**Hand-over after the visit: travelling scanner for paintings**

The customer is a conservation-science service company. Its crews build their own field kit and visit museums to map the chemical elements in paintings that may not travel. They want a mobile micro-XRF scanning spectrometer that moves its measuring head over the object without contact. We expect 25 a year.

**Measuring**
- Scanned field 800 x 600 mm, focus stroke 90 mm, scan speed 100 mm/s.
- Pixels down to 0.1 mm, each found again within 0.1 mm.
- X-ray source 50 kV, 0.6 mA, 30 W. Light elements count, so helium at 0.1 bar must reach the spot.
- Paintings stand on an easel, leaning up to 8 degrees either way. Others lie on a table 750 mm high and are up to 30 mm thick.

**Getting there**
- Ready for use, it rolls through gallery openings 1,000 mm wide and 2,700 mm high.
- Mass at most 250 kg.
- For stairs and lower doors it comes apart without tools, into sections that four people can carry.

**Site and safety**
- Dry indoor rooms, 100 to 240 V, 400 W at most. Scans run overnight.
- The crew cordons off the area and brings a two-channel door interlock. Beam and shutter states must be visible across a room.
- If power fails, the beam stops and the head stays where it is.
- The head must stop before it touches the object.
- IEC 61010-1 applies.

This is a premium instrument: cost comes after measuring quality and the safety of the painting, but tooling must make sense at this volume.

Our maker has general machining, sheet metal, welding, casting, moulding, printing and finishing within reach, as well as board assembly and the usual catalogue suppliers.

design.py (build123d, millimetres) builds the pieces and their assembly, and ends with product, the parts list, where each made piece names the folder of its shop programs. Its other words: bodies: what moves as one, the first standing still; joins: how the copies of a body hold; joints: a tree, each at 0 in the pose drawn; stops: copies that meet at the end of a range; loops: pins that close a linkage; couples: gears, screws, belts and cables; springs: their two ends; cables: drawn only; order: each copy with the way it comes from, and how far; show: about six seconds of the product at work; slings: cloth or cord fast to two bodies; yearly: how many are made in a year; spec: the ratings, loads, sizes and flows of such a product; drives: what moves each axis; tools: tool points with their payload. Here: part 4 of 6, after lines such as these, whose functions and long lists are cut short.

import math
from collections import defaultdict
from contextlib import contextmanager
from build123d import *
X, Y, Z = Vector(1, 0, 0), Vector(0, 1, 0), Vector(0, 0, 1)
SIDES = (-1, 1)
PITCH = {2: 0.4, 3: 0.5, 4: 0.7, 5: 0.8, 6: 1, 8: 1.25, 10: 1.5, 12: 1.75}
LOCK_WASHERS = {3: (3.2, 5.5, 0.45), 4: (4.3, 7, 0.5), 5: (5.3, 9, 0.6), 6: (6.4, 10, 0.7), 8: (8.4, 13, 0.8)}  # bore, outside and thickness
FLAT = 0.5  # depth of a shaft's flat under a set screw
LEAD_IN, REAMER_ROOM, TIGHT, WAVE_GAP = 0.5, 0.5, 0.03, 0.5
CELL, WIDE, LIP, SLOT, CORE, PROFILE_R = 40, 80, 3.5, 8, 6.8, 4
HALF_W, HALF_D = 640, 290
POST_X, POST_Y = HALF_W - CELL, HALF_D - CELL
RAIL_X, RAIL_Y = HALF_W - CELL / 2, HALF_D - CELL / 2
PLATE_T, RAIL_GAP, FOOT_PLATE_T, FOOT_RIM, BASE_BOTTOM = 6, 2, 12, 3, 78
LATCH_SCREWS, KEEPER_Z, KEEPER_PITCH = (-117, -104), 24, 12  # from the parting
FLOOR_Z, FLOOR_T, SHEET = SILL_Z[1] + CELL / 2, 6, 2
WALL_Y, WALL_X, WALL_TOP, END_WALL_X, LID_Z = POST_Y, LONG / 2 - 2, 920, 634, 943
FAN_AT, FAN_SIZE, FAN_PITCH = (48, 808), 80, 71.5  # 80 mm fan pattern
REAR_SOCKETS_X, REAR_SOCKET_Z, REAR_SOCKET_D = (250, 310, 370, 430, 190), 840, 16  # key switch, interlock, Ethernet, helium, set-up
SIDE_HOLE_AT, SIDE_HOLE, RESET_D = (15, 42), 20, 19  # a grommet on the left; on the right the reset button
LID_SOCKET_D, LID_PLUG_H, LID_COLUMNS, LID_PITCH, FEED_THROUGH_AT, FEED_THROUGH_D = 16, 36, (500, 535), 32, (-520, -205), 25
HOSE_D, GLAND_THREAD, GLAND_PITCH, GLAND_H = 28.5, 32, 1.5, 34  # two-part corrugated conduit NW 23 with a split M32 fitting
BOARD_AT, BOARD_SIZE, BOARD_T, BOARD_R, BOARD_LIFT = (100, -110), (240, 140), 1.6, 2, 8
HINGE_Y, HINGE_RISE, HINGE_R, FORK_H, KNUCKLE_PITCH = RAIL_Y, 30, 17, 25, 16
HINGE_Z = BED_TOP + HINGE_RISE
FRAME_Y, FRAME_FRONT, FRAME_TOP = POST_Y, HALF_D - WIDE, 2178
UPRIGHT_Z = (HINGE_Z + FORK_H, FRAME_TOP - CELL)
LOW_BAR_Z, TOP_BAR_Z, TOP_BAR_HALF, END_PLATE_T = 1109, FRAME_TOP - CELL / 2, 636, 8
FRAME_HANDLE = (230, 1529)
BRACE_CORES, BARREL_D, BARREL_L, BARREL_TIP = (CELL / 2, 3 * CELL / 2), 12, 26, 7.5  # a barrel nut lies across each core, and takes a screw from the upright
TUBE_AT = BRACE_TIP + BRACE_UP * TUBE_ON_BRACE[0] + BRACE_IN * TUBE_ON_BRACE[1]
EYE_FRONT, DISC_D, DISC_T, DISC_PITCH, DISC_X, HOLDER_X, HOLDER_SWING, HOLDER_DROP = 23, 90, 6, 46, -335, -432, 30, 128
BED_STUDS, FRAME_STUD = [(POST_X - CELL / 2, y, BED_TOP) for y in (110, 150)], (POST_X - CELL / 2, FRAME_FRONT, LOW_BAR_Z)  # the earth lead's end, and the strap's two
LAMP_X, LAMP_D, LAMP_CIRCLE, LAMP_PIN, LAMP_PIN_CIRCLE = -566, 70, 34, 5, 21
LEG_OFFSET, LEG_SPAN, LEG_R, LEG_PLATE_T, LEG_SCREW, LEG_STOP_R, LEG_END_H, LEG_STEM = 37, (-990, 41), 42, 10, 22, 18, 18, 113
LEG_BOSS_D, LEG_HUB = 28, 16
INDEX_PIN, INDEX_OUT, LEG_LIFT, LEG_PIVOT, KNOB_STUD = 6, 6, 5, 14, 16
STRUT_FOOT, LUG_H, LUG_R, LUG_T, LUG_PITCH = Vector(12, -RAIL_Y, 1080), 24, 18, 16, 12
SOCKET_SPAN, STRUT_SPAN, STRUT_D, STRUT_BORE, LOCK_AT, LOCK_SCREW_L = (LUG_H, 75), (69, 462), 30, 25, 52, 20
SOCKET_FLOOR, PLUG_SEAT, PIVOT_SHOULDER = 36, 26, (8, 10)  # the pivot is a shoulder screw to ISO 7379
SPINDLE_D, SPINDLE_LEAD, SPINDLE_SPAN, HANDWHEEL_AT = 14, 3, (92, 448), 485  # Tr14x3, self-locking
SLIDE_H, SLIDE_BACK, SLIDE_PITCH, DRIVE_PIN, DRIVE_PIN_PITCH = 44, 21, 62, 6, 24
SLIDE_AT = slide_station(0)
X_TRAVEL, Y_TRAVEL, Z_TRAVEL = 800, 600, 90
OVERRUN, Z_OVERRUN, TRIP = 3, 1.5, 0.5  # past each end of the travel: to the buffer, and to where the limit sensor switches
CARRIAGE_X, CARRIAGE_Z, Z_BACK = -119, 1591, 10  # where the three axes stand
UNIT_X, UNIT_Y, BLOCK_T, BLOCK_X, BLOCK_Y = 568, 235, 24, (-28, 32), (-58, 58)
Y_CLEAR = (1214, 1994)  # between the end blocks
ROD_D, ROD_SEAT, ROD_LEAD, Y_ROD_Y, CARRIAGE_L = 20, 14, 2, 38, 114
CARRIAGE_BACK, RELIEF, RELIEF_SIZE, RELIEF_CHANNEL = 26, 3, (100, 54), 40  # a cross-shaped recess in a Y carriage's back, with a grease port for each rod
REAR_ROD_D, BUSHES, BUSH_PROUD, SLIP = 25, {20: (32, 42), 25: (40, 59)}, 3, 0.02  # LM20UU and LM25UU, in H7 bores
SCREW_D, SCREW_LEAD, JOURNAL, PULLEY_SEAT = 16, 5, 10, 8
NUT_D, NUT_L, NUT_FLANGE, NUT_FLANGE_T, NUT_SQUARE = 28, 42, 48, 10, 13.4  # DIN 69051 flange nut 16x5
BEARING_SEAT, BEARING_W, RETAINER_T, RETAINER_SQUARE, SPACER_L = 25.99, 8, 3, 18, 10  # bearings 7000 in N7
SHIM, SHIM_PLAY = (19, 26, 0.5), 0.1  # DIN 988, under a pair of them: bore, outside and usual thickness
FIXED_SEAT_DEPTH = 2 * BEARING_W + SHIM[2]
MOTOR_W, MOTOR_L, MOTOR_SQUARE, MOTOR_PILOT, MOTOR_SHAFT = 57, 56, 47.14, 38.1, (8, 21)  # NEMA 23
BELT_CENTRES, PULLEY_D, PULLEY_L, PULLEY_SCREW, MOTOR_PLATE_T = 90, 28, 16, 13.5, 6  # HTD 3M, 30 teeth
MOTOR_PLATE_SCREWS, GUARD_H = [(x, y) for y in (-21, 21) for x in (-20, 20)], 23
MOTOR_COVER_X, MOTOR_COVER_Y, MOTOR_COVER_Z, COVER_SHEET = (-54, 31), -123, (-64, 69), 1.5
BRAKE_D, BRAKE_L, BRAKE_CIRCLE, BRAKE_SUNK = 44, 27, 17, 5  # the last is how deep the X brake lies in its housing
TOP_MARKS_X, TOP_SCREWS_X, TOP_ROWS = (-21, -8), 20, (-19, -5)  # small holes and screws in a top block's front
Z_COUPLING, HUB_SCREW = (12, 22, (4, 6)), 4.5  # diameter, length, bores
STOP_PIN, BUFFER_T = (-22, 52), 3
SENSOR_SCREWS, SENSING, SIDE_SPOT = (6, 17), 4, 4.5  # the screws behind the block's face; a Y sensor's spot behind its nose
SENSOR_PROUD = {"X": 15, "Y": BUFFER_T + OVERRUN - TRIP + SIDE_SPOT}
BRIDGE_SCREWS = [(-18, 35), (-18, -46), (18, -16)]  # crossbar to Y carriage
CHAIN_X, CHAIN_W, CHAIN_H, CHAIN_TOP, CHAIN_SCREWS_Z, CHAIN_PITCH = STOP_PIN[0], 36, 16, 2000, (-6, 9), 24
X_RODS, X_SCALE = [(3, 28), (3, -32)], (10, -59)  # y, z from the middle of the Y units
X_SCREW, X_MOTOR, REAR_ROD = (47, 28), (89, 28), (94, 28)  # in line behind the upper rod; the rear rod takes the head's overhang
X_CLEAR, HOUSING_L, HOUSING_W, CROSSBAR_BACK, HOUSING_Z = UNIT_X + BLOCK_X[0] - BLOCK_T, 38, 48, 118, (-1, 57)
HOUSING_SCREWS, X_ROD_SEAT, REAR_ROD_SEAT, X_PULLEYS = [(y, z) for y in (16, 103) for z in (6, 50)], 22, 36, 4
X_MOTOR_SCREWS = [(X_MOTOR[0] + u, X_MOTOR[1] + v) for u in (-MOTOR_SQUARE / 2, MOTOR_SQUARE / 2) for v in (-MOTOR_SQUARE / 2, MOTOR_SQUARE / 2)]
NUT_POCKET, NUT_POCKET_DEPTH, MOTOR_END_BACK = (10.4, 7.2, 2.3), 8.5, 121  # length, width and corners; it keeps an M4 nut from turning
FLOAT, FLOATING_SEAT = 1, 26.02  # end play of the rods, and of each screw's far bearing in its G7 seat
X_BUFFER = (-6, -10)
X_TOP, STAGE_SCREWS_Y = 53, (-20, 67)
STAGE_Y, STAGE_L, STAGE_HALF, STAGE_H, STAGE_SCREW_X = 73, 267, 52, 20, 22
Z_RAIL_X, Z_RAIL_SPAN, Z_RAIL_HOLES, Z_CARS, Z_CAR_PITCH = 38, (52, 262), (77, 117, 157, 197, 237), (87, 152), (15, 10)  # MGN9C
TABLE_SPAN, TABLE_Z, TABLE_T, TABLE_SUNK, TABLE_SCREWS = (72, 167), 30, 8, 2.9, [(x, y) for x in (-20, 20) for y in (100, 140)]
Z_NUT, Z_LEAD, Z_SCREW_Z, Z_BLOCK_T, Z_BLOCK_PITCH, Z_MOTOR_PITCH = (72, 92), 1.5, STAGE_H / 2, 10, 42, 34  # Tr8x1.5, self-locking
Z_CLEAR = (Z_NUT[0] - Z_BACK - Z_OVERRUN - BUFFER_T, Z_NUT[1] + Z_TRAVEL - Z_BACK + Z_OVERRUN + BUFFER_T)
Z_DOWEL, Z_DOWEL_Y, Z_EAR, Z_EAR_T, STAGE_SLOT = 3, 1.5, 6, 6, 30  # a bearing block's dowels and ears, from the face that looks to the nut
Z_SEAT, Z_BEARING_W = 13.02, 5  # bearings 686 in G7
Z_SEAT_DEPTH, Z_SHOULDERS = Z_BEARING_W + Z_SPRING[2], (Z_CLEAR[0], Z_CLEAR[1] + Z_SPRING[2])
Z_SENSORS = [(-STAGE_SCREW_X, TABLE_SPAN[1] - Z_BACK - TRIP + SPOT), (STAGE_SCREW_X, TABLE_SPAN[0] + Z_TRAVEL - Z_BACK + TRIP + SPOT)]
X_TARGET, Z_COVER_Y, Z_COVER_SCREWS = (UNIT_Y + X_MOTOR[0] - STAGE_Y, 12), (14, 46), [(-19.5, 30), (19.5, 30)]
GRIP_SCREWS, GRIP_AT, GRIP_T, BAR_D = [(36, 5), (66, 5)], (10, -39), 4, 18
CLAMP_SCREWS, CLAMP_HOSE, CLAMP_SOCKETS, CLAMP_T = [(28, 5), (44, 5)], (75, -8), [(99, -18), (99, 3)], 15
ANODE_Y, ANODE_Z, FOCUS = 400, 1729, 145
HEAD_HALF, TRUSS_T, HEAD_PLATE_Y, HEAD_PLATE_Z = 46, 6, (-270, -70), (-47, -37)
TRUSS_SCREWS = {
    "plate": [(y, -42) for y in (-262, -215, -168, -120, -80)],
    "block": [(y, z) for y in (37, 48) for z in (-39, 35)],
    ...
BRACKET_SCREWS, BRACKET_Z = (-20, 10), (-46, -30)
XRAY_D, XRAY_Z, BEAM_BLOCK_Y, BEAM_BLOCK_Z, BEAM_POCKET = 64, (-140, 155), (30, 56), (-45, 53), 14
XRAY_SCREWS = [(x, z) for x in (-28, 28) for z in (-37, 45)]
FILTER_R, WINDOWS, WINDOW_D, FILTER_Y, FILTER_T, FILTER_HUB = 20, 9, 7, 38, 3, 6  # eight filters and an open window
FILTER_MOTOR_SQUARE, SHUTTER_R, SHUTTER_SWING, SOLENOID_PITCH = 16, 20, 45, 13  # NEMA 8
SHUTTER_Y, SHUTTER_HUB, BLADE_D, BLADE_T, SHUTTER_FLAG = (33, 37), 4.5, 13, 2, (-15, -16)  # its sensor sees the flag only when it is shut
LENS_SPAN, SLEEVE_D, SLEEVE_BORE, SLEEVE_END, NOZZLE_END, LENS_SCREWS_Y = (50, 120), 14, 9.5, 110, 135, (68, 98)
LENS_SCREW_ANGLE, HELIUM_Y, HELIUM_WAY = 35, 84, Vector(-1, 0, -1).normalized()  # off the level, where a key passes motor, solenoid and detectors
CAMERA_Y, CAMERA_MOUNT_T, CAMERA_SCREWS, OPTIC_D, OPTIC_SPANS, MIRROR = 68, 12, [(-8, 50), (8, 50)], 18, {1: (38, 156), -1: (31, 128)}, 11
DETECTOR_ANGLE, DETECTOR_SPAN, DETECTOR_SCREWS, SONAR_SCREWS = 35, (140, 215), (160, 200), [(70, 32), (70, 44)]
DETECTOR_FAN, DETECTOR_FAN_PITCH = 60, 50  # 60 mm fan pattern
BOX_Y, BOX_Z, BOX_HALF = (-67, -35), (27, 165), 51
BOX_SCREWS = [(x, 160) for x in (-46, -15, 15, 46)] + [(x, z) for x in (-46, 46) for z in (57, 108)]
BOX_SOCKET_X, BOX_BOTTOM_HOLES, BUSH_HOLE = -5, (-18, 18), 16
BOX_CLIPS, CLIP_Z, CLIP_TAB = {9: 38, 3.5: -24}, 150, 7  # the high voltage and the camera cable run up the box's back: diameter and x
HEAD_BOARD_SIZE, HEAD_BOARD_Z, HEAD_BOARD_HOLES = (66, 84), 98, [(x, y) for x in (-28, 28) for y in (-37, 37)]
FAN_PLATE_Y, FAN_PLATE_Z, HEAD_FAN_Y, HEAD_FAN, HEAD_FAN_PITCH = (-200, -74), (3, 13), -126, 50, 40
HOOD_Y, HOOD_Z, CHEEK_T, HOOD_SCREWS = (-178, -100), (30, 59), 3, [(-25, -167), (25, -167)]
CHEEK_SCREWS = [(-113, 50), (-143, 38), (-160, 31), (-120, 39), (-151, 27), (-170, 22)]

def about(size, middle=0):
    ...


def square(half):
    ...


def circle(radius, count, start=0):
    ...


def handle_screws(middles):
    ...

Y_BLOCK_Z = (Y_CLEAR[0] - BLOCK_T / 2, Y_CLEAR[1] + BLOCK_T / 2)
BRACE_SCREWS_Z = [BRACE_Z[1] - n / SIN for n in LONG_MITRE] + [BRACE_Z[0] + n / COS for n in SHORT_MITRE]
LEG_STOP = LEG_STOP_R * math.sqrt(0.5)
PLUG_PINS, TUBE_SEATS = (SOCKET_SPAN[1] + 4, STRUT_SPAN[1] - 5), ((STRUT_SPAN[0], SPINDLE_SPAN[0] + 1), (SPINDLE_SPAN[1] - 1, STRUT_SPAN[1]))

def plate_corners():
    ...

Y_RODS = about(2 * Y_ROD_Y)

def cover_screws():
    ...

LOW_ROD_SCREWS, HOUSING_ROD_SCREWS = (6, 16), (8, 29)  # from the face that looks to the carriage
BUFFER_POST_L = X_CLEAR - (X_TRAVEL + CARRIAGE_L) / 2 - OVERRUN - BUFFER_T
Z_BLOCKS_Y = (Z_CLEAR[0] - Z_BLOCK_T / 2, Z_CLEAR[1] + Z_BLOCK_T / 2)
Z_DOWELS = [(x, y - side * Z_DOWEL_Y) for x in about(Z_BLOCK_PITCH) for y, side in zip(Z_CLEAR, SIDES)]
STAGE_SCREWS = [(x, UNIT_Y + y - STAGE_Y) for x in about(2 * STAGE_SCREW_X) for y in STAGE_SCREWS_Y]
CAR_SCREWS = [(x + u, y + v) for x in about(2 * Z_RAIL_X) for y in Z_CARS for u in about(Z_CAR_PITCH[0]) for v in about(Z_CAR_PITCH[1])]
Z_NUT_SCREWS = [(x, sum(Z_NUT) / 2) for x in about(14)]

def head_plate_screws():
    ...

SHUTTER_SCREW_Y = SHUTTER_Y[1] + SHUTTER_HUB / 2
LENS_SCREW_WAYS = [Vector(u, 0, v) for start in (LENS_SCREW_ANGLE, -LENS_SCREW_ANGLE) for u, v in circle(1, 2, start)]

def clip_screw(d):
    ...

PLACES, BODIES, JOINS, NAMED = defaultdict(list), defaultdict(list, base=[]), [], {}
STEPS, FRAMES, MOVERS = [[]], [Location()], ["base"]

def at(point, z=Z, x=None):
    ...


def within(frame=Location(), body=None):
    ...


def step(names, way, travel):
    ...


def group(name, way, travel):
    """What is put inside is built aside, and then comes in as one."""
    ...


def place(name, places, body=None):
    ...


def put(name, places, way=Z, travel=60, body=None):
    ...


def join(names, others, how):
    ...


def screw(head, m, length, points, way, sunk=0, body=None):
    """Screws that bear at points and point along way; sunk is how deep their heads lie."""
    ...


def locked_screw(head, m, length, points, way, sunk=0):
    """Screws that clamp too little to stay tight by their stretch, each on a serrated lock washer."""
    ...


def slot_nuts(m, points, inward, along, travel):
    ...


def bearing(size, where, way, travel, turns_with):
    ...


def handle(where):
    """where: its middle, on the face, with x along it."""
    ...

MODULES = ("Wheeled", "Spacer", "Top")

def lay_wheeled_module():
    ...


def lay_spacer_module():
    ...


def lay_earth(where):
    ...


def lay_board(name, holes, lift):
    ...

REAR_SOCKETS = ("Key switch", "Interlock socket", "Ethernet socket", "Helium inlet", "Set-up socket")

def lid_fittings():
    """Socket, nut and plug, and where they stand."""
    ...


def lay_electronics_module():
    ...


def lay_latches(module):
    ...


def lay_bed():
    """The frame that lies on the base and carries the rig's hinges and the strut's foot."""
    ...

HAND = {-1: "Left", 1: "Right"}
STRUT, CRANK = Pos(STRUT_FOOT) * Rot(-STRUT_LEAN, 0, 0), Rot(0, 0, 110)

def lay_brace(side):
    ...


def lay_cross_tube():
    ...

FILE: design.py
def lay_strut():
    with within(STRUT, "strut"):
        with group("strut", -Y, 80):
            with group("spindle", Z, 20):
                spindle = place("Strut spindle", CRANK, "crank")
                step(spindle + place("Spindle nut", Pos(0, 0, SLIDE_AT), "slide"), Z, 60)
            put("Strut tube", Pos(), -Z, 480)
            with group("slide", Z, 300), within(Pos(0, 0, SLIDE_AT), "slide"):
                slide = put("Strut slide", Pos())
                put("Strut plate", Pos(0, SLIDE_BACK), Y, 20)
                screw("Cap", 5, 16, [(x, SLIDE_BACK - 9, 0) for x in about(SLIDE_PITCH)], Y)
                put("Slide lever", at((-14, -26, 0), -X, -Z), -X, 35)
            pins = put(f"Dowel {DRIVE_PIN}x12", [at((-PLUG_SEAT / 2 + 5, 0, z), -X) for z in about(DRIVE_PIN_PITCH, SLIDE_AT)], -X, 20, "slide")
            join(pins, slide, "press")
            join(pins, ["Spindle nut-1"], "press")
            for name, seat, way, station in (("Foot plug", SPINDLE_SPAN[0] - 6, -Z, PLUG_PINS[0]), ("Strut cap", SPINDLE_SPAN[1], Z, PLUG_PINS[1])):
                with group("strut end", way, 80):
                    plug = put(name, Pos())
                    outer, inner = bearing("6900", Pos(0, 0, seat), -way, 15, "crank")
                join(outer, plug, "press")
                join(inner, spindle, "press")
                for side in SIDES:
                    join(put("Dowel 4x6", at((0, side * 8.8, station), Y * side), Y * side, 12), plug, "press")
            with within(Pos(0, 0, HANDWHEEL_AT) * CRANK, "crank"):
                put("Handwheel", Pos(), Z, 40)
                screw("Set", 5, 8, [(FLAT - 13, 0, 8)], X)
            with group("socket", -Z, 50), within(body="socket"):
                put("Strut socket", Pos())
                put("Threaded lug", Rot(180, 0, 0), -Z, 20)
                screw("Cap", 5, 16, [(LUG_T / 2, y, SOCKET_FLOOR - 5.5) for y in about(LUG_PITCH)], -Z, 50)
            put("Lock screw", at((-20, 0, LOCK_AT), -X), -X, 30, "lock screw")
        put("Wave washer M8", at((WAVE_GAP - PIVOT_SHOULDER[1], 0, 0), -X), -X, 15, "socket")
        put("Pivot screw", at((-PIVOT_SHOULDER[1], 0, 0), -X), -X, 35, "socket")
        put("Wing screw", [at(Vector(p) + Vector(0, SLIDE_BACK, SLIDE_AT), -Y, Vector(0.3, 0, 1)) for p in plate_corners()[1:3]], -Y, 25, "slide")


def lay_leg(side):
    pivot = Vector(side * (TOP_BAR_HALF + END_PLATE_T), FRAME_Y, TOP_BAR_Z)
    put("Leg spring", at(pivot, X * side), X * side, 25)
    with group("leg", X * side, 30), within(Pos(pivot), f"{HAND[side].lower()} leg"):
        with within(Pos(side * CELL / 2, LEG_OFFSET + CELL / 2)):
            leg, bottom = put("Leg", Pos()), LEG_SPAN[0] - LEG_END_H
            slot_nuts(6, [(0, -CELL / 2, z) for z in about(2 * LEG_SCREW)], Y, Z, 90)
            join(put("End cap 40x40", Pos(0, 0, LEG_SPAN[1]), Z, 15), leg, "press")
            put("Leg end", Pos(0, 0, LEG_SPAN[0]), -Z, 20)
            with group("leg foot", -Z, 60):
                floor = Pos(0, 0, FRAME_Y - HINGE_Y - HINGE_Z)
                step(place("Leg pad", floor) + place("Leg stem", floor), Z, 60)
                put("Thin nut M8", Pos(0, 0, bottom - 4), Z, 60)
        put("Leg plate", Rot(0, 90 - 90 * side, 0), -Y, 20)
        screw("Cap", 6, 20, [(side * CELL / 2, LEG_OFFSET - 8, z) for z in about(2 * LEG_SCREW)], Y)
    put("Leg knob", at(pivot + X * (side * LEG_HUB), X * side), X * side, 30, f"{HAND[side].lower()} knob")


def lay_frame():
    put("Low bar", Pos(0, FRAME_Y, LOW_BAR_Z))
    for side in SIDES:
        with group("upright", X * side, 30), within(Pos(side * RAIL_X, FRAME_Y)):
            put(f"{HAND[side]} upright", Pos(0, 0, UPRIGHT_Z[0]))
            slot_nuts(6, [(side * CELL / 2, FRAME_HANDLE[0] - FRAME_Y, z) for z in handle_screws([FRAME_HANDLE[1]])], X * -side, Z, 750)
            put("Hinge fork", at((0, HINGE_Y - FRAME_Y, HINGE_Z), Z, X * side), -Z, 20)
            screw("Sunk", 8, 20, [(0, HINGE_Y - FRAME_Y, HINGE_Z + HINGE_R + 0.5)], Z, 35)
        locked_screw("Cap", 8, 20, [(side * (POST_X + LIP), y, LOW_BAR_Z) for y in about(CELL, FRAME_Y)], X * -side, CELL)
    with group("top bar", Z, 30):
        put("Top bar", Pos(0, FRAME_Y, TOP_BAR_Z))
        slot_nuts(6, [(LAMP_X, y, FRAME_TOP) for y in about(DISC_PITCH, FRAME_Y)], -Z, -X, 100)
    locked_screw("Cap", 8, 20, [(side * RAIL_X, y, UPRIGHT_Z[1] + LIP) for side in SIDES for y in about(CELL, FRAME_Y)], -Z, CELL)
    for side in SIDES:
        face = Vector(side * (TOP_BAR_HALF + END_PLATE_T), FRAME_Y, TOP_BAR_Z)
        with group("end plate", X * side, 20):
            plate = put("End plate", Pos(face) * Rot(0, 90 - 90 * side, 0))
            join(put("Leg pivot", at(face, X * side), X * -side, 25), plate, "press")
            join(put("Index pin", [at(face + Vector(-side * END_PLATE_T, u, u), X * side) for u in about(2 * LEG_STOP)], X * side, 15), plate, "press")
        screw("Sunk", 8, 45, [face + Y * y for y in about(CELL)], X * -side)
    with group("braces", -Y, 60):
        lay_cross_tube()
        for side in SIDES:
            with group("brace", X * side, 30):
                lay_brace(side)
            locked_screw("Button", 6, 16, [TUBE_AT + X * (side * (POST_X + LIP))], X * -side, CELL)
    screw("Cap", 6, 30, [(side * RAIL_X, FRAME_FRONT + LIP, z) for side in SIDES for z in BRACE_SCREWS_Z], -Y, WIDE)
    for side in SIDES:
        with group("Y unit", X * -side, 150):
            lay_y_unit(side)
        locked_screw("Cap", 6, 14, [(side * (POST_X + LIP), y, z) for y in about(CELL, FRAME_Y) for z in Y_BLOCK_Z], X * -side, CELL)
        handle(at((side * HALF_W, *FRAME_HANDLE), X * side, Z))
    with within(Pos(0, UNIT_Y, CARRIAGE_Z), "crossbar"):
        with group("crossbar", Y, 220):
            lay_crossbar()
        for side in SIDES:
            screw("Cap", 5, 25, [(side * (X_CLEAR + 7), *p) for p in BRIDGE_SCREWS], X * side, 60)
    lay_chain()


def lay_lamp():
    with within(Pos(LAMP_X, FRAME_Y, FRAME_TOP)):
        put("Lamp disc", Pos(), Z, 10)
        screw("Sunk", 6, 16, [(0, y, DISC_T) for y in about(DISC_PITCH)], -Z)
        tower = (("Lamp base", 0), ("Lamp stem", 9), ("Lamp body", 48), ("Yellow light", 79), ("Red light", 135))
        step([copy for name, z in tower for copy in place(name, Pos(0, 0, DISC_T + z))], Z, 20)
        screw("Cap", 4, 10, [(*p, DISC_T + 5) for p in circle(LAMP_CIRCLE, 3)], -Z, 5)


def lay_bushings(carriage, faces, rod=ROD_D):
    """They slip into their bores with retaining compound, and are lined up on the rods before it sets."""
    for point, way in faces:
        join(put("Ball bushing" if rod == ROD_D else "Rear ball bushing", at(point, way), way, BUSHES[rod][1] + 5), carriage, "glue")


def lay_sensor(axis, where):
    with within(where):
        put(f"{axis} limit sensor", Pos(), Z, 20)
        screw("Cap", 3, 20, [(0, y, 14) for y in SENSOR_SCREWS], -Z, 2)


def lay_target(head, length, where, rise):
    """A screw whose head a limit sensor sees; it is set to stand at rise, and locked by its nut."""
    with within(where), group("target", Z, 20):
        screw(head, 5, length, [(0, 0, rise)], -Z)
        put("Thin nut M5", Pos(), -Z, 20)


def lay_motor(where, rotor, way, travel):
    step(place("Stepper 57", where) + place("Stepper 57 rotor", where, rotor), way, travel)


def lay_pulley(where, body, way=-Z):
    with within(where, body):
        put("Pulley", Pos(), way, 25)
        screw("Set", 4, 5, [(9 - FLAT, 0, PULLEY_SCREW)], -X)


def lay_y_unit(side):
    hand, clear, half = HAND[side].lower(), Y_CLEAR[1] - Y_CLEAR[0], CARRIAGE_L / 2
    turning, middle, rear = f"{hand} screw", CARRIAGE_Z - Y_CLEAR[0], side * STOP_PIN[1]
    origin = Pos(side * UNIT_X, UNIT_Y, Y_CLEAR[0])
    with within(origin * Rot(0, 0, 90 - 90 * side)):
        with within(Pos(0, 0, middle), "crossbar"):
            carriage = put("Y carriage", Pos())
            lay_bushings(carriage, [((0, y, end * half), Z * end) for y in Y_RODS for end in SIDES])
            screw("Set", 5, 5, [(CARRIAGE_BACK - RELIEF, y, 0) for y in Y_RODS], -X)
            for end in SIDES:
                lay_target("Cap", 30, at((STOP_PIN[0], rear, end * half), Z * end, Y), (clear - Y_TRAVEL) / 2 - half - OVERRUN - BUFFER_T - 5)
            shaft = place("Y ball screw", Pos(0, 0, -middle), turning)
            step(shaft + place("Ball nut", Pos(0, 0, half)), Z, middle + 120)
            screw("Button", 5, 20, [(*p, half + NUT_FLANGE_T) for p in square(NUT_SQUARE)], -Z)
        put("Y rod", [Pos(0, y, clear / 2) for y in Y_RODS], Z, middle + 90)
        with group("bottom block", -Z, 70):
            bottom = put("Bottom block", Pos())
            put("Bearing shim", Pos(0, 0, -FIXED_SEAT_DEPTH), Z, 25)
            for k in (2, 1):
                outer, inner = bearing("7000", Pos(0, 0, -k * BEARING_W), Z, 25, turning)
                join(outer, bottom, "press")
                join(inner, shaft, "press")
            put("Bearing retainer", Pos(), Z, 10)
            screw("Sunk", 4, 8, [(*p, RETAINER_T) for p in square(RETAINER_SQUARE)], -Z)
            join(put("Buffer 10", at((STOP_PIN[0], rear, 0), -Z), Z, 10), bottom, "glue")
        screw("Set", 6, 12, [(-ROD_D / 2 - 12, y, -ROD_SEAT / 2) for y in Y_RODS], X, 6)
        put("Long spacer", Pos(0, 0, -2 * BEARING_W - SPACER_L), -Z, 40, turning)
        put("Lock nut M10x1", Pos(0, 0, -2 * BEARING_W - SPACER_L - 5), -Z, 30, turning)
        with within(Pos(0, 0, clear) * Rot(180, 0, 0)):
            with group("top block", -Z, 70):
                top = put("Top block", Pos())
                join(put("Buffer 10", at((STOP_PIN[0], -rear, 0), -Z), Z, 10), top, "glue")
                screw("Sunk", 3, 8, [(TOP_SCREWS_X, side * BLOCK_Y[1], z) for z in TOP_ROWS], Y * -side)
            join(bearing("6000", Pos(0, 0, FLOAT / 2 - BLOCK_T), -Z, 45, turning)[1], shaft, "press")
            screw("Set", 6, 12, [(-ROD_D / 2 - 12, y, -ROD_SEAT / 2) for y in Y_RODS], X, 6)
            with within(at((0, 0, -BLOCK_T), -Z, -X)):
                put("Brake hub", Pos(), Z, 40, turning)
                screw("Set", 3, 3, [(PULLEY_SEAT / 2 - FLAT + 3, 0, HUB_SCREW)], -X, 4, turning)
                put("Brake", Pos(), Z, 40)
                screw("Cap", 3, 30, [(*p, BRAKE_L - 4) for p in circle(BRAKE_CIRCLE, 3)], -Z, 4)
            if side > 0:
                lay_sensor("Y", at((BLOCK_X[0], -rear, 0), -X, Y))
        lay_sensor("Y", at((BLOCK_X[0], rear, 0), -X, Y))
    with within(origin):
        under, pulleys = -BLOCK_T - MOTOR_PLATE_T, -49
        with group("motor plate", -Z, 130):
            put("Motor plate", Pos(0, 0, under if side > 0 else -BLOCK_T) * Rot(0, 90 - 90 * side, 0))
            lay_motor(at((0, -BELT_CENTRES, -BLOCK_T), -Z, Y * side), f"{hand} rotor", Z, 30)
            screw("Cap", 4, 10, [(u, v - BELT_CENTRES, 5 - BLOCK_T) for u, v in square(MOTOR_SQUARE / 2)], -Z)
        screw("Button", 4, 12, [(*p, under) for p in MOTOR_PLATE_SCREWS[:2]], Z)
        lay_pulley(at((0, 0, pulleys), Z, X * -side), turning)
        lay_pulley(at((0, -BELT_CENTRES, pulleys), Z, X * -side), f"{hand} rotor")
        STEPS[-1].append({"put": place("Toothed belt", Pos(0, -BELT_CENTRES / 2, pulleys)), "in_place": "wound"})
        put("Belt guard", Pos(0, 0, under), -Z, 30)
        screw("Cap", 4, 35, [(*p, under - GUARD_H) for p in MOTOR_PLATE_SCREWS[2:]], Z)
        if side < 0:
            put("Left motor cover", Pos(), -Y, 160)
            locked_screw("Button", 3, 8, [(side * x, MOTOR_COVER_Y, z) for x, z in cover_screws()], Y)


def lay_chain():
    """The chain's foot and the right motor cover share their screws."""
    put("Right motor cover", Pos(UNIT_X, UNIT_Y, Y_CLEAR[0]), -Y, 160)
    with within(Pos(UNIT_X, UNIT_Y, CARRIAGE_Z), "crossbar"):
        put("Chain bracket", Pos(), -Y, 50)
    with within(Pos(UNIT_X, UNIT_Y + MOTOR_COVER_Y, Y_CLEAR[0])):
        put("Energy chain", Pos(CHAIN_X, 0, cover_screws()[0][1]), -Y, 100)
        screw("Button", 3, 10, [(x, -3, z) for x, z in cover_screws()], Y)
    screw("Button", 4, 12, [(UNIT_X + CHAIN_X, UNIT_Y + BLOCK_Y[0] - SHEET - 3, CARRIAGE_Z + z) for z in CHAIN_SCREWS_Z], Y, body="crossbar")


def lay_x_motor():
    with group("x motor", X, 30):
        lay_motor(at((X_CLEAR + BLOCK_T, *X_MOTOR), -X, Y), "x rotor", X, 30)
        lay_pulley(at((X_CLEAR + X_PULLEYS, *X_MOTOR), X, Z), "x rotor")
    screw("Cap", 4, 25, [(X_CLEAR + BLOCK_T + 5, *p) for p in X_MOTOR_SCREWS], -X)
    put("Nut M4", [at((X_CLEAR + NUT_POCKET_DEPTH, *p), -X, Y) for p in X_MOTOR_SCREWS], -X, 15)


def lay_crossbar():
    half, seat, pulleys, (y, z) = CARRIAGE_L / 2, X_CLEAR - HOUSING_L, X_CLEAR + X_PULLEYS, X_SCREW
    with within(Pos(CARRIAGE_X, 0), "carriage"):
        carriage = put("X carriage", Pos())
        lay_bushings(carriage, [((side * half, *p), X * side) for p in X_RODS for side in SIDES])
        lay_bushings(carriage, [((side * half, *REAR_ROD), X * side) for side in SIDES], REAR_ROD_D)
        join(put("Magnet", Pos(0, X_SCALE[0] + 8, -52), -Z, 10), carriage, "glue")
        shaft = place("X ball screw", at((seat - CARRIAGE_X, y, z), -X, -Z), "x screw")
        step(shaft + place("Ball nut", at((-half, y, z), -X, -Y)), -X, 740)
        screw("Button", 5, 20, [(-half - NUT_FLANGE_T, y + u, z + v) for u, v in square(NUT_SQUARE)], X)
    put("X rod", [at((0, *p), X) for p in X_RODS], X, 500)
    put("Rear X rod", at((0, *REAR_ROD), X), X, 500)
    for side in SIDES[::-1]:
        out = X * side
        with group("housing", out, 80):
            housing = put("Bearing housing" if side > 0 else "Floating housing", Pos(side * seat, 0))
            if side > 0:
                put("Bearing shim", at((seat + FIXED_SEAT_DEPTH, y, z), -X), -X, 25)
            for x in (BEARING_W, 0) if side > 0 else (FLOAT,):
                outer, inner = bearing("7000" if side > 0 else "6000", at((side * (seat + x), y, z), out), -out, 25, "x screw")
                if side > 0:
                    join(outer, housing, "press")
                join(inner, shaft, "press")
            put("Bearing retainer", at((side * seat, y, z), -out, Y), -out, 10)
            screw("Sunk", 4, 10, [(side * (seat - RETAINER_T), y + u, z + v) for u, v in square(RETAINER_SQUARE)], out)
        if side > 0:
            put("Short spacer", at((seat + 2 * BEARING_W, y, z), X), X, 50, "x screw")
            put("Lock nut M10x1", at((seat + 2 * BEARING_W + 5, y, z), X), X, 45, "x screw")
            lay_pulley(at((pulleys, y, z), X, Z), "x screw", Z)
        else:
            with within(at((BRAKE_SUNK - X_CLEAR, y, z), -X, Z)):
                put("Brake hub", Pos(0, 0, BRAKE_L) * Rot(180, 0, 0), Z, 40, "x screw")  # its set screw is reached before the brake goes on
                screw("Set", 3, 3, [(PULLEY_SEAT / 2 - FLAT + 3, 0, BRAKE_L - HUB_SCREW)], -X, 4, "x screw")
                put("Brake", Pos(), Z, 40)
                screw("Cap", 3, 30, [(*p, BRAKE_L - 4) for p in circle(BRAKE_CIRCLE, 3)], -Z, 4)
        with group("crossbar end", out, 70):
            put(f"{HAND[side]} crossbar end", Pos(side * X_CLEAR, 0))
            if side > 0:
                lay_x_motor()
            with within(at((side * X_CLEAR, *X_BUFFER), -out)):
                put("Stud M4x16", Pos(0, 0, 8), Z, 20)
                post = put("Buffer post", Pos(), Z, 15)
                join(put("Buffer 10", at((0, 0, BUFFER_POST_L), -Z), Z, 10), post, "glue")
        if side > 0:
            put("Position sensor", Pos(0, *X_SCALE), -X, 20)
            screw("Set", 4, 4, [(X_CLEAR + 6, X_SCALE[0], X_SCALE[1] - 8)], Z)
        screw("Cap", 5, 40, [(side * (seat + 8), *p) for p in HOUSING_SCREWS], out, 8)
        screw("Set", 6, 12, [(side * (seat + x), X_RODS[0][0], z + ROD_D / 2 + 12) for x in HOUSING_ROD_SCREWS], -Z, 8)
        screw("Set", 6, 12, [(side * (seat + x), REAR_ROD[0], z - REAR_ROD_D / 2 - 12) for x in HOUSING_ROD_SCREWS], Z, 8)
        screw("Set", 6, 12, [(side * (X_CLEAR + x), X_RODS[1][0] - ROD_D / 2 - 12, X_RODS[1][1]) for x in LOW_ROD_SCREWS], Y, 8)
        lay_sensor("X", at((side * seat, X_MOTOR[0], HOUSING_Z[1]), Z, Y * -side))
    STEPS[-1].append({"put": place("Short toothed belt", at((pulleys, (y + X_MOTOR[0]) / 2, z), X, Z)), "in_place": "wound"})


STAGE = Pos(CARRIAGE_X, STAGE_Y, CARRIAGE_Z + X_TOP)
HEAD = Pos(CARRIAGE_X, ANODE_Y, ANODE_Z)

def lay_stage():
    with within(STAGE, "carriage"):
        with group("stage", Z, 80):
            slide = put("Z stage", Pos())
            join(put(f"Dowel {Z_DOWEL}x{2 * Z_EAR_T}", [Pos(*p, STAGE_H - Z_EAR_T) for p in Z_DOWELS], Z, 15), slide, "press")
            put("Z rail", [Pos(x, 0, STAGE_H) for x in about(2 * Z_RAIL_X)], Z, 15)
            screw("Cap", 3, 10, [(x, y, STAGE_H + 3) for x in about(2 * Z_RAIL_X) for y in Z_RAIL_HOLES], -Z, 4)
            for y in Z_CARS:
                put("Z rail carriage", [Pos(x, y, STAGE_H) for x in about(2 * Z_RAIL_X)], Y, 200, "head")
            with group("lead screw", Z, 40):
                shaft = place("Z lead screw", Pos(0, 0, Z_SCREW_Z), "z screw")
                step(shaft + place("Z nut", Pos(), "head"), Z, 60)
                for y, side in zip(Z_SHOULDERS, SIDES):
                    join(bearing("686", at((0, y, Z_SCREW_Z), Y * side), Y * side, 45, "z screw")[1], shaft, "press")
                put("Z bearing spring", at((0, Z_SHOULDERS[0] - Z_BEARING_W, Z_SCREW_Z), -Y), -Y, 45)
                for y, side in zip(Z_CLEAR, SIDES):
                    with group("z block", Y * side, 45), within(at((0, y, 0), Z, X * -side)):
                        body = put("Z bearing block", Pos())
                        join(put("Buffer 6", at((0, 0, STAGE_H + 2), -Y), Y, 10), body, "glue")
                put("Z coupling", at((0, 16, Z_SCREW_Z), Y, Z), -Y, 20, "z screw")
                screw("Set", 3, 3, [(0, 16 + Z_COUPLING[1] - HUB_SCREW, Z_SCREW_Z + 6 - FLAT)], -Z, body="z screw")
            screw("Button", 3, 12, [(x, y, STAGE_H + Z_EAR_T) for x in about(Z_BLOCK_PITCH) for y in Z_BLOCKS_Y], -Z)
            face = at((0, 0, Z_SCREW_Z), Y, X)
            step(place("Z motor", face) + place("Z motor rotor", face, "z screw"), -Y, 35)
            screw("Set", 3, 3, [(0, 16 + HUB_SCREW, Z_SCREW_Z + 5 - FLAT)], -Z, 8, "z screw")
            screw("Cap", 3, 8, [(x, -3, Z_SCREW_Z) for x in about(Z_MOTOR_PITCH)], Y)
            put("Z limit sensor", [Pos(*p, STAGE_H) for p in Z_SENSORS], Z, 15)
            screw("Button", 3, 10, [(*p, STAGE_H + 5) for p in Z_SENSORS], -Z, 4)
            for side, z, face in ((-1, -SHEET, -SHEET), (1, STAGE_H, STAGE_H + SHEET)):
                put("Coupling cover", Pos(0, 0, z), Z * side, 15)
                screw("Button", 3, 8, [(*p, face) for p in Z_COVER_SCREWS], Z * -side)
            reach = X_CLEAR - HOUSING_L - SENSOR_PROUD["X"] - SENSING - TRIP - X_TRAVEL / 2 - STAGE_HALF
            for side in SIDES:
                lay_target("Button", 12, at((side * STAGE_HALF, *X_TARGET), X * side, Y), reach - 2.75)
            put("Hose clamp", Pos(), -Z, 20)
            screw("Cap", 4, 16, [(*p, 5 - CLAMP_T) for p in CLAMP_SCREWS], Z, 5)
            for name, point in zip(("Z motor socket", "Round socket"), CLAMP_SOCKETS):
                put(name, Pos(*point), Z, 15)
            for side in SIDES:
                put("Grip plate", Pos(side * (STAGE_HALF + GRIP_T / 2), 0), X * side, 15)
                screw("Button", 4, 10, [(side * (STAGE_HALF + GRIP_T), *p) for p in GRIP_SCREWS], X * -side)
            put("Lower grip", Pos(0, *GRIP_AT), -Z, 30)
            for side in SIDES:
                screw("Button", 5, 16, [(side * (STAGE_HALF + GRIP_T), *GRIP_AT)], X * -side)
            put("Hose gland", at((*CLAMP_HOSE, -CLAMP_T), -Z, Y), -Z, 20)
        screw("Cap", 5, 20, [(*p, STAGE_H - 8) for p in STAGE_SCREWS], -Z, 40)
        put("Z table", Pos(0, 0, TABLE_Z), Z, 15, "head")
        screw("Button", 3, 8, [(*p, TABLE_Z + TABLE_T - TABLE_SUNK) for p in CAR_SCREWS + Z_NUT_SCREWS], -Z, 4, "head")


def truss_screws(name):
    for side in SIDES:
        screw("Button", *((5, 16) if name == "bar" else (4, 12)), [(side * (HEAD_HALF + TRUSS_T), *p) for p in TRUSS_SCREWS[name]], X * -side)


def lay_beam_block():
    back, floor = BEAM_BLOCK_Y[1], BEAM_BLOCK_Y[0] + BEAM_POCKET
    body = put("Beam block", Pos())
    with group("lens", Y, 30):
        sleeve = join(put("Lens sleeve", Pos()), body, "press")
        put("Capillary lens", Pos(), Y, 70)
        join(put("Helium nozzle", Pos(), Y, 30), sleeve, "press")
    for name, z, turning, screws in (("Filter motor", FILTER_R, "filter wheel", square(FILTER_MOTOR_SQUARE / 2)), ("Shutter solenoid", -SHUTTER_R, "shutter", [(x, 0) for x in about(SOLENOID_PITCH)])):
        face = at((0, back, z), -Y, X * -z)  # each shaft's flat looks away from the beam, to its set screw
        step(place(name, face) + place(f"{name} rotor", face, turning), Y, 35)
        screw("Cap", 2, 14, [(u, floor, z + v) for u, v in screws], Y, BEAM_POCKET)
    with group("filter wheel", -Y, 25), within(Pos(0, FILTER_Y, FILTER_R), "filter wheel"):
        wheel = put("Filter wheel", Pos())
        join(put("Filter foil", [at((u, 1, v), Y) for u, v in circle(FILTER_R, WINDOWS, 270)[1:]], Y, 10), wheel, "glue")
    screw("Set", 3, 3, [(0, FILTER_Y - FILTER_HUB / 2, FILTER_R + 5 - FLAT)], -Z, 30, "filter wheel")
    screw("Set", 5, 5, [(0, FILTER_Y - FILTER_HUB / 2, BEAM_BLOCK_Z[1])], -Z)
    with group("shutter", -Y, 20), within(Pos(0, 0, -SHUTTER_R), "shutter"):
        arm = put("Shutter arm", Pos())
        join(put("Shutter blade", at((0, SHUTTER_Y[1] - BLADE_T, SHUTTER_R), Y), Y, 10), arm, "glue")
    screw("Set", 3, 4, [(0, SHUTTER_SCREW_Y, -SHUTTER_R - 5)], Z, 22, "shutter")
    screw("Set", 5, 5, [(0, SHUTTER_SCREW_Y, BEAM_BLOCK_Z[0])], Z)
    with within(at((SHUTTER_FLAG[0], back, SHUTTER_FLAG[1]), Y, X)):
        put("Shutter sensor", Pos(0, 0, SHUTTER_Y[1] + 0.8 - back), Z, 25)
        put("Lock nut M5x0.5", Pos(), Z, 15)
    for way in LENS_SCREW_WAYS:
        screw("Set", 3, 4, [way * 8.2 + Y * y for y in LENS_SCREWS_Y], -way)
    put("Helium fitting", at(HELIUM_WAY * 8 + Y * HELIUM_Y, HELIUM_WAY), HELIUM_WAY, 10)


def lay_head():
    with within(HEAD, "head"):
        put("Head plate", Pos(), Z, 20)
        screw("Cap", 4, 12, [(*p, HEAD_PLATE_Z[1] - 5) for p in head_plate_screws()], -Z, 5)
        with group("head", Z, 260):
            lay_beam_block()
            for side in SIDES:
                put("Truss", Pos(side * (HEAD_HALF + TRUSS_T / 2), 0), X * side, 30)
            truss_screws("block")
            for side in SIDES:
                put("Detector bracket", Pos(0, 0, sum(BRACKET_Z) / 2) * Rot(0, 90 - 90 * side, 0), X * side, 15)
                screw("Cap", 4, 16, [(side * HEAD_HALF, y, sum(BRACKET_Z) / 2) for y in BRACKET_SCREWS], X * side)
            STEPS[-1].append({"put": place("X-ray tube", Pos()), "path": [[0, -3, 0], [0, 0, 220]]})
            put("High voltage plug", Pos(0, 0, XRAY_Z[1]), Z, 30)
            screw("Cap", 4, 25, [(x, BEAM_BLOCK_Y[1] - 7, z) for x, z in XRAY_SCREWS], -Y, 7)
            put("Upper grip", Pos(0, *TRUSS_SCREWS["bar"][0]), Z, 30)
            truss_screws("bar")
            with group("blower", Z, 120):
                put("Fan plate", Pos())
                put("Tube fan", at((0, HEAD_FAN_Y, FAN_PLATE_Z[0]), -Z, X), -Z, 15)
                screw("Cap", 3, 25, [(u, HEAD_FAN_Y + v, FAN_PLATE_Z[0] - 20) for u, v in square(HEAD_FAN_PITCH / 2)], Z)
                put("Air hood", Pos(), Z, 15)
                screw("Cap", 4, 16, [(*p, FAN_PLATE_Z[0]) for p in HOOD_SCREWS], Z)
                for side in SIDES:
                    put(f"{HAND[side]} cheek", Pos(side * (HEAD_HALF - CHEEK_T / 2), 0), X * side, 10)
                    screw("Sunk", 3, 8, [(side * HEAD_HALF, *p) for p in CHEEK_SCREWS], X * -side)
            truss_screws("fan")
            with group("junction box", Z, 180):
                box = put("Junction box", Pos())
                join(put("Cable bush", [at((x, BOX_Y[0] + 14, BOX_Z[0]), -Z) for x in BOX_BOTTOM_HOLES], -Z, 20), box, "snap")
                for name, (d, x) in zip(("Large cable clip", "Small cable clip"), BOX_CLIPS.items()):
                    put(name, at(clip_screw(d), Y, X * x), Y, 15)
                    screw("Button", 3, 5, [Vector(clip_screw(d)) + Y * 2], -Y)
                with within(at((0, BOX_Y[1] - 4, HEAD_BOARD_Z), -Y, X)):
                    lay_board("Head board", HEAD_BOARD_HOLES, 6)
                put("Box lid", Pos(0, BOX_Y[0]), -Y, 15)
                locked_screw("Button", 3, 8, [(x, BOX_Y[0] - SHEET, z) for x, z in BOX_SCREWS], Y)
                put("Filament socket", Pos(BOX_SOCKET_X, BOX_Y[0] + 14, BOX_Z[1]), Z, 15)
            truss_screws("box")
            for side in SIDES:
                put("Ultrasonic sensor", Pos(side * SONAR_SCREWS[0][0], (SONAR_SCREWS[0][1] + SONAR_SCREWS[1][1]) / 2, BRACKET_Z[0]), -Z, 15)
                screw("Cap", 3, 25, [(side * x, y, BRACKET_Z[1]) for x, y in SONAR_SCREWS], -Z)
                with within(Pos(0, FOCUS) * Rot(0, 0, side * DETECTOR_ANGLE)):
                    with group("detector", Z, 220):
                        put("Detector", Pos())
                        put("Detector fan", at((0, -DETECTOR_SPAN[1], 0), -Y, X), -Y, 15)
                        screw("Button", 3, 16, [(u, -DETECTOR_SPAN[1] - 10, v) for u, v in square(DETECTOR_FAN_PITCH / 2)], Y)
                    screw("Button", 4, 25, [(0, -d, BRACKET_Z[0]) for d in DETECTOR_SCREWS], Z)
            for side, face in zip(SIDES, BEAM_BLOCK_Z):
                with within(Rot(0, 90 - 90 * side, 0)):
                    put("Camera mount", Pos(0, 0, abs(face)), Z, 15)
                    screw("Cap", 4, 20, [(*p, abs(face) + CAMERA_MOUNT_T) for p in CAMERA_SCREWS], -Z)
                    put("Overview lens" if side > 0 else "Close-up lens", Pos(0, CAMERA_Y), Z, 40)
                    screw("Set", 4, 6, [(0, CAMERA_Y + OPTIC_D / 2 + 6, abs(face) + CAMERA_MOUNT_T / 2)], -Y, 2)
                    put("Camera", Pos(0, CAMERA_Y, OPTIC_SPANS[side][1]), Z, 15)
        truss_screws("plate")


def lay_out():
    lay_wheeled_module()
    with group("spacer module", Z, 60):
        lay_spacer_module()
    lay_latches(0)
    with group("electronics module", Z, 60):
        lay_electronics_module()
    lay_latches(1)
    with group("bed", Z, 60):
        lay_bed()
    lay_latches(2)
    with within(body="frame"):
        with group("frame", Z, 80):
            lay_frame()
        put("Hinge lever", at((-HALF_W, HINGE_Y, HINGE_Z), -X, Vector(0, 0.2, -1)), -X, 60)
        put("Nylon nut M8", at((1 - POST_X, HINGE_Y, HINGE_Z), X), X, 15)  # lets the lever be slackened, but not taken out
        screw("Cap", 8, 45, [(HALF_W, HINGE_Y, HINGE_Z)], -X)
        put("Thin nut M8", at((POST_X, HINGE_Y, HINGE_Z), -X), -X, 15)
        lay_earth(at(FRAME_STUD, -Y, -Z))
        with within(body="base"):
            for stud in BED_STUDS:
                lay_earth(at(stud, Z, -X))
        lay_strut()
        for side in SIDES:
            lay_leg(side)
        lay_lamp()
        lay_stage()
        lay_head()
    for *_, plug, places in lid_fittings():
        STEPS[-1].append({"put": place(plug, [Pos(*p, LID_Z) for p in places]), "path": [[0, 0, 100], [0, -500, 0]]})


def copies(name, piece):
    return [where * piece for where in PLACES[name]]


lay_out()


# ---------------------------------------------------------------- what each piece is

SECTION, PLATE, SHEET_METAL, ACETAL = "aluminium 6063-T6", "aluminium 6061-T6", "aluminium 5052-H32", "acetal (POM)"
STAINLESS = "stainless steel 303"
SILVER, BLUE, GREY, DARK, BLACK = "aluminium", "#272a66 paint", "#cfcfd8 paint", "#707074 anodised aluminium", "#1c1c1e anodised aluminium"
BLACK_PLASTIC, BRIGHT, RED = "#1e1e20 plastic", "stainless steel", "#e01820 plastic"
MADE = {
    (SECTION, SILVER): [
        "Wheeled post", "Spacer post", "Top post", "Long round rail", "Short round rail", "Long rail", "Tie rail", "Sill rail", "Wide sill rail",
        "Bearer", "End rail", "Low end rail", "Bed front rail", "Bed rear rail", "Left bed end", "Right bed end", "Cable duct", "Handle tube", "Low bar",
        "Top bar", "Left upright", "Right upright", "Left long brace", "Right long brace", "Left short brace", "Right short brace", "Long strip", "Short strip",
        "Cross tube", "Leg",
    ],
    (SECTION, BLUE): [f"{module} {kind} cover" for module in MODULES for kind in ("post", "latch")],
    (PLATE, SILVER): [
        "Castor arm", "Gusset", "Floor", "Panel pillar", "Hinge knuckle", "Hinge fork", "Tube plug", "Tube eye", "Locked tube eye", "Lamp disc",
        "Leg plate", "Saddle", "Pivot lug", "Threaded lug", "Strut socket", "Foot plug", "Strut cap", "Strut plate", "Swivel plate", "Bottom block",
        "Top block", "Motor plate", "Belt guard", "Y carriage", "Left crossbar end", "Right crossbar end", "Bearing housing", "Floating housing", "Buffer post", "X carriage",
        "Z bearing block", "Z table", "Junction box", "Shutter arm",
    ],
    (PLATE, DARK): ["Z stage", "Grip plate", "Lower grip", "Upper grip", "Head plate", "Truss", "Detector bracket", "Fan plate", "Camera mount"],
    (PLATE, BLACK): ["Foot plate", "Hose rest", "Strut slide", "Air hood", "Left cheek", "Right cheek", "Filter wheel"],
    (SHEET_METAL, GREY): ["Front panel", "Rear panel", "End panel", "Name panel", "Lid", "Hatch"],
    (SHEET_METAL, SILVER): ["Left motor cover", "Right motor cover", "Chain bracket", "Box lid", "Coupling cover"],
    (ACETAL, BLACK_PLASTIC): ["Parting plate", "Leg end", "Hose clamp", "Helium nozzle", "Eye shoe"],
    (STAINLESS, BRIGHT): ["Long spacer", "Short spacer", "Lens sleeve", "Leg pivot", "Plate sleeve"],
    ("stainless steel 304", BRIGHT): ["Strut tube", "Bearing retainer"],
    ("hardened shaft steel", "steel"): ["Y rod", "X rod", "Rear X rod"],
    ("steel C45", "blackened steel"): ["End plate"],
    ("phosphor bronze", "bronze"): ["Hinge bush"],
    ("brass C360", "nickel"): ["Beam block"],
    ("FR4", "green plastic"): ["Control board", "Head board"],
}
PIECES = {name: {"folder": name.lower().replace(" ", "_"), "material": material, "finish": finish} for (material, finish), names in MADE.items() for name in names}


def outer(d, start, end, pitch=None):
    return [{"male": True, "d": d, "pitch": pitch or PITCH[d], "from": [0, 0, start], "to": [0, 0, end]}]


def inner(d, points, way, depth, pitch=None):
    return [{"male": False, "d": d, "pitch": pitch or PITCH[d], "from": list(Vector(p)), "to": list(Vector(p) + way * depth)} for p in points]


def buy(name, what, finish=None, material=None, grams=None, threads=None, **more):
    words = {"bought": what, "finish": finish, "material": material, "grams": grams, "threads": threads, **more}
    PIECES[name] = {word: value for word, value in words.items() if value}


# Set screws, lock nuts, the screws over wave washers and all screws on the gantry and the head go in with medium thread locker
STANDARDS = {
    "Cap screw": "ISO4762", "Button screw": "ISO7380", "Sunk screw": "ISO10642", "Set screw": "ISO4026", "Stud": "ROD", "Dowel": "ISO2338",
    "Nut": "ISO4032", "Thin nut": "ISO4035", "Lock nut": "ISO4035", "Nylon nut": "ISO7040", "Clinch nut": "CLINCH", "Wave washer": "DIN137",
}
for name in PLACES:
    kind, _, size = name.rpartition(" ")
    if kind in STANDARDS:
        buy(name, f"{STANDARDS[kind]} {size}", BRIGHT)
for ring in ("outer", "inner"):
    for size in ("6000", "6900", "686"):
        buy(f"Bearing {size} {ring} ring", f"BEARING {size}")
    # At a ball screw's driven end two stand back to back; their faces are ground so that the lock nut preloads them
    buy(f"Bearing 7000 {ring} ring", "angular contact ball bearing 7000, 10 x 26 x 8, matched for light preload", "steel", "bearing steel 100Cr6")
# A pair's shim is chosen in steps of 0.05 to leave the outer rings 0.05 proud, so that the retainer clamps them
buy("Bearing shim", "shim ring DIN 988 {} x {} x {}".format(*SHIM), "steel", "steel")
for d in (6, 10):
    buy(f"Buffer {d}", f"FOOT {d}x{BUFFER_T}")
buy("Magnet", "MAGNET 6x3")

PIECES["Foot plate"]["threads"] = inner(12, [(0, 0, 0)], Z, FOOT_PLATE_T)
PIECES["Leg"]["threads"] = inner(8, [Z * LEG_SPAN[0]], Z, 30)

# Fittings of the base and the rig
ZINC = "zinc steel"
buy("Slot nut M6", "T-slot nut 8 M6 with spring ball", ZINC, "steel", threads=inner(6, [(0, 0, 0)], Z, 7))
buy("Barrel nut M6", f"barrel nut M6, {BARREL_D} x {BARREL_L}", ZINC, "steel", threads=inner(6, [(0, 0, -BARREL_D / 2)], Z, BARREL_D))
buy("Slot plate", "T-slot plate 8, twice M4", ZINC, "steel", threads=inner(4, [(x, KEEPER_Z - CELL / 2, 0) for x in about(KEEPER_PITCH)], Z, 4))
for name in ("End cap 80x40", "End cap 40x40", "Strip cap"):
    buy(name, f"profile {name.lower()}", BLACK_PLASTIC, "PA6")  # the crush ribs that hold the pegs are drawn flat
buy("Handle end", "tube handle bracket for 22 mm tube", BLACK_PLASTIC, "PA6-GF30")
buy("Toggle latch", "toggle latch, 3 kN", BRIGHT, "stainless steel 304")  # drawn shut, with lever and bail as one
buy("Latch keeper", "toggle latch keeper", BRIGHT, "stainless steel 304")
buy("Foot pad", "levelling foot M12, 5 kN", BLACK_PLASTIC, "PA6-GF30")
buy("Foot stem", "levelling foot M12, 5 kN", ZINC, "steel", threads=outer(12, 37, 100))
buy("Leg pad", "levelling foot M8, 2 kN", BLACK_PLASTIC, "PA6-GF30")
buy("Leg stem", "levelling foot M8, 2 kN", ZINC, "steel", threads=outer(8, 29, LEG_STEM))
CASTOR = "swivel castor 125 with M12 stem, 100 kg"  # drawn without its trail and its brake pedal
buy("Castor head", CASTOR, "#5c5c5e paint", "steel", threads=outer(12, 0, 20))
buy("Castor fork", CASTOR, "#5c5c5e paint", "steel")
buy("Castor wheel", CASTOR, "#2c2c2e plastic", "PA6", 380)
buy("Hinge lever", "clamp lever M8x50 with steel stud", BLACK_PLASTIC, "zinc", threads=outer(8, -24, -50))
buy("Slide lever", "clamp lever M6x28", BLACK_PLASTIC, "zinc", threads=outer(6, 0, -28))
buy("Leg knob", f"knurled knob M8x{KNOB_STUD}", BLACK_PLASTIC, "steel", 45, outer(8, 0, -KNOB_STUD))
buy("Index pin", f"hardened dowel pin ISO 8734 {INDEX_PIN}x{END_PLATE_T + INDEX_OUT}", "steel", "bearing steel 100Cr6")
buy("Leg spring", "crest-to-crest wave spring 26 x 20, free length 19, 10 N/mm", BRIGHT, "stainless spring steel 301", 6)  # 120 N, and 70 N with the leg lifted
buy("Pivot screw", "shoulder screw ISO 7379 8x10, M6", BRIGHT, "stainless steel 303", threads=outer(6, -PIVOT_SHOULDER[1], -PIVOT_SHOULDER[1] - 11))
buy("Lock screw", "knurled thumb screw M6x20", BRIGHT, "stainless steel 303", threads=outer(6, 0, -LOCK_SCREW_L))
buy("Wing screw", "wing screw M6x16", BLACK_PLASTIC, "steel", 20, outer(6, 0, -16))
buy("Handwheel", "handwheel 100 with revolving grip", BLACK_PLASTIC, "PA6-GF30", threads=inner(5, [(-13, 0, 8)], X, 8))
buy("Strut spindle", "lead screw Tr14x3 with bronze nut", BRIGHT, "steel")
buy("Spindle nut", "lead screw Tr14x3 with bronze nut", "bronze", "phosphor bronze")
buy("Hose holder", "hose holder: clamp ring 40, ball joint, ring 46", BLACK_PLASTIC, "PA6-GF30")  # its ball joint is drawn as set
for m, (bore, outside, t) in LOCK_WASHERS.items():
    buy(f"Lock washer M{m}", f"serrated safety lock washer M{m}, {bore} x {outside} x {t}", ZINC, "spring steel")  # drawn pressed flat and without its teeth
buy("Earth washer", "serrated lock washer DIN 6798 M4", ZINC, "steel")
buy("Earth lug", "crimped ring lug M4, 1.5 mm2", "tin", "copper")
buy("Cable bush", "cable grommet 16 for a wall of 5", "black rubber", "rubber")
for name, d in zip(("Large cable clip", "Small cable clip"), BOX_CLIPS):
    buy(name, f"P-clip for a cable of {d}", BLACK_PLASTIC, "PA6")
buy("Cup washer", "finishing cup washer M5", ZINC, "steel")
buy("Panel grommet", "grommet 20", "black rubber", "rubber")
buy("Hose gland", "split conduit gland M32 for two-part corrugated hose NW 23", BLACK_PLASTIC, "PA6", threads=outer(GLAND_THREAD, 0, -11, GLAND_PITCH))
buy("Hose clip", "hinged holder for corrugated hose NW 23", BLACK_PLASTIC, "PA6")

# Electrics
for name, what, grams in (
    ("High voltage generator", "X-ray generator 50 kV 0.6 mA, 24 V 70 W, with filament supply, enable input, and USB to set and read kV and mA", 4500),
    ("Power supply", "power supply 100-240 V to 24 V 16 A, 400 W", 1300),
    ("Fuse block", "fuse block 24 V, eight ways: 2 x 6 A, 4 A, 3 A, 4 x 1 A", 150),
    ("Pulse processor", "pulse processor with detector supply and pixel clock input, 24 V 12 W", 600),
    ("Stepper driver", "closed-loop driver for steppers and brushless motors, 24 V 4.2 A, with enable input and ready output", 280),
    ("Safety relay", "two-channel safety relay 24 V with monitored manual reset, four contacts of 6 A", 350),
    ("Data hub", "Ethernet and USB hub with serial port, 24 V 8 W", 200),
    ("Helium valve", "solenoid valve 24 V 3 W", 150),
):
    buy(name, what, "#b8babd paint", "aluminium", grams)
buy("Cabinet fan", "fan 80 mm 24 V 2 W", BLACK_PLASTIC, "PBT-GF30", 85, inner(4, [(*p, 0) for p in square(FAN_PITCH / 2)], Z, 25))
buy("Tube fan", "fan 50 mm 24 V 1.5 W, with two finger guards", BLACK_PLASTIC, "PBT-GF30", 35)
buy("Detector fan", "fan 60 mm 24 V 1 W, with finger guard", "#9a9a9c plastic", "PBT-GF30", 30)
STOP = "emergency stop button 22 mm, two break contacts 24 V 3 A"
buy("Stop button", STOP, RED, "PA6")
buy("Stop contact block", STOP, BLACK_PLASTIC, "PA6", 45)
buy("Stop disc", "emergency stop legend disc 66", "#e6dc14 plastic", "PVC")
buy("Mains inlet", "IEC C14 inlet with switch, 2 fuses T6.3 A and filter, 250 V", BLACK_PLASTIC, "PA6", 110)
for name, what in zip(REAR_SOCKETS, ("key switch 16 mm, two contacts 24 V", "panel socket 16 mm, 4 poles", "panel socket 16 mm, Ethernet", "bulkhead gas coupling 16 mm", "panel socket 16 mm, 5 poles")):
    buy(name, what, "nickel", "brass", 35, outer(REAR_SOCKET_D, 0, -12, 1))
buy("Reset button", "push button 19 mm, one make contact 24 V", "#2a56b0 plastic", "PA6", 15, outer(RESET_D, 0, -12, 1))
for name, d in (("Socket nut", REAR_SOCKET_D), ("Reset button nut", RESET_D), ("High voltage socket nut", FEED_THROUGH_D)):
    buy(name, f"panel nut M{d}x1", "nickel", "brass", threads=inner(d, [(0, 0, 0)], Z, 4, 1))
LID_KINDS = (("keyed round connector M16, 250 V 5 A, up to 12 poles", LID_SOCKET_D), ("gas coupling M16", LID_SOCKET_D), ("screened high voltage connector 60 kV", FEED_THROUGH_D))
for (fitting, _, plug, _), (what, d) in zip(lid_fittings(), LID_KINDS):
    buy(fitting, f"panel socket for a {what}", "nickel", "brass", d, outer(d, 0, -12, 1) + outer(d, 3, 11, 1))
    buy(plug, f"plug for a {what}", "nickel", "brass", 2 * d, inner(d, [(0, 0, 3)], Z, 9, 1))
for lift in (6, BOARD_LIFT):
    buy(f"Pillar M3x{lift}", f"hexagon pillar M3x{lift}, male and female", "nickel", "brass", threads=outer(3, 0, -4) + inner(3, [(0, 0, lift)], -Z, lift - 1.5))
LAMP = "signal tower 70 mm, red and yellow LED, 24 V 4 W"
buy("Lamp base", LAMP, BLACK_PLASTIC, "PC")
buy("Lamp stem", LAMP, "chrome", "aluminium")
buy("Lamp body", LAMP, BLACK_PLASTIC, "PC", 90)
buy("Yellow light", LAMP, "#ecc814 plastic", "PC", 70)
buy("Red light", LAMP, RED, "PC", 80)

# Axes
BALL_SCREW, STEPPER, Z_GUIDE = "ball screw 16x5 with flange nut", "stepper motor NEMA 23, 1.2 N m, 24 V 2.8 A, with encoder", "miniature rail MGN9 with two carriages"
BRAKE, Z_SCREW, Z_MOTOR = "spring-applied brake 1 N m, 24 V 7 W", "lead screw Tr8x1.5 with preloaded nut", "brushless gear motor 24 mm, 0.15 N m at 800 rpm, peak 0.3 N m, 24 V 0.8 A, with encoder"
buy("Ball bushing", "linear ball bushing LM20UU with snap ring", "blackened steel", "steel", 90)
buy("Rear ball bushing", "linear ball bushing LM25UU with snap ring", "blackened steel", "steel", 220)
buy("Y ball screw", BALL_SCREW, "steel", "steel", threads=outer(10, -24, -33, 1))
buy("X ball screw", BALL_SCREW, "steel", "steel", threads=outer(10, -19, -27, 1))
buy("Ball nut", BALL_SCREW, "steel", "steel")
buy("Stepper 57", STEPPER, "#c4c6c8 paint", "steel", 780)
buy("Stepper 57 rotor", STEPPER, "steel", "steel")
buy("Pulley", "toothed pulley HTD 3M, 30 teeth, bore 8", SILVER, "aluminium", threads=inner(4, [(9, 0, PULLEY_SCREW)], -X, 5))
buy("Toothed belt", "toothed belt HTD 270-3M, 9 wide", "black rubber", "rubber")
buy("Short toothed belt", "toothed belt HTD 174-3M, 9 wide", "black rubber", "rubber")
buy("Z coupling", "beam coupling 4/6, 0.5 N m", SILVER, "aluminium", threads=inner(3, [(Z_COUPLING[0] / 2, 0, z) for z in (HUB_SCREW, Z_COUPLING[1] - HUB_SCREW)], -X, 4))
buy("Brake", BRAKE, ZINC, "steel", 230)
buy("Brake hub", "brake hub, bore 8", ZINC, "steel", threads=inner(3, [(8, 0, HUB_SCREW)], -X, 4))
buy("X limit sensor", "inductive proximity sensor 24 V, 4 mm off its end, NPN, normally closed", "#c4c6c8 plastic", "PBT-GF30")
buy("Y limit sensor", "inductive proximity sensor 24 V, 4 mm off its side, NPN, normally closed", "#c4c6c8 plastic", "PBT-GF30")
buy("Z limit sensor", "miniature inductive proximity sensor 24 V, 3 mm on all metals, NPN", BLACK_PLASTIC, "PBT-GF30")
buy("Position sensor", "magnetostrictive position rod, 850 mm stroke, 24 V, RS-485, 0.01 mm", BRIGHT, "stainless steel 304", 320)
buy("Energy chain", "energy chain 36x16 with end brackets", "#303032 plastic", "PA6", flexible=True)  # its stiff links are drawn as one band
buy("Z rail", Z_GUIDE, "steel", "steel")
buy("Z rail carriage", Z_GUIDE, "steel", "steel", threads=inner(3, [(u, v, TABLE_Z - STAGE_H) for u in about(Z_CAR_PITCH[0]) for v in about(Z_CAR_PITCH[1])], -Z, 3.45))
buy("Z lead screw", Z_SCREW, BRIGHT, "stainless steel 303")
buy("Z nut", Z_SCREW, "bronze", "phosphor bronze", threads=inner(3, [(*p, TABLE_Z) for p in Z_NUT_SCREWS], -Z, 8))
buy("Z bearing spring", "crest-to-crest wave spring 12.5 x 9.2, free length 4.6, 25 N/mm", BRIGHT, "stainless spring steel 301")
buy("Z motor", Z_MOTOR, "#c4c6c8 paint", "steel", 150)
buy("Z motor rotor", Z_MOTOR, "steel", "steel")
buy("Round socket", "panel socket M8, 4 poles", BLACK_PLASTIC, "PA6", threads=outer(8, 0, -8, 1))
buy("Z motor socket", "panel socket M8, 8 poles, 30 V 1.5 A", BLACK_PLASTIC, "PA6", threads=outer(8, 0, -8, 1))

# Head
FILTER_MOTOR, SOLENOID = "stepper motor NEMA 8, 0.02 N m, 24 V 0.4 A, with index sensor", "rotary solenoid 24 V 3 W with return spring, 0.01 N m"
buy("X-ray tube", "microfocus X-ray tube, rhodium, 50 kV 30 W, in its shield", "#b9ad9c paint", "brass", 1800, inner(4, [(x, BEAM_BLOCK_Y[0], z) for x, z in XRAY_SCREWS], -Y, 8) + inner(16, [Z * XRAY_Z[1]], -Z, 20, 1))
buy("High voltage plug", "high voltage plug 60 kV", "#505052 paint", "brass", 45, outer(16, 0, -20, 1))
buy("Filament socket", "panel socket M10, 4 poles", "nickel", "brass", threads=outer(10, 0, -8, 1))
buy("Helium fitting", "hose nipple M3", "nickel", "brass", threads=outer(3, 0, -3))
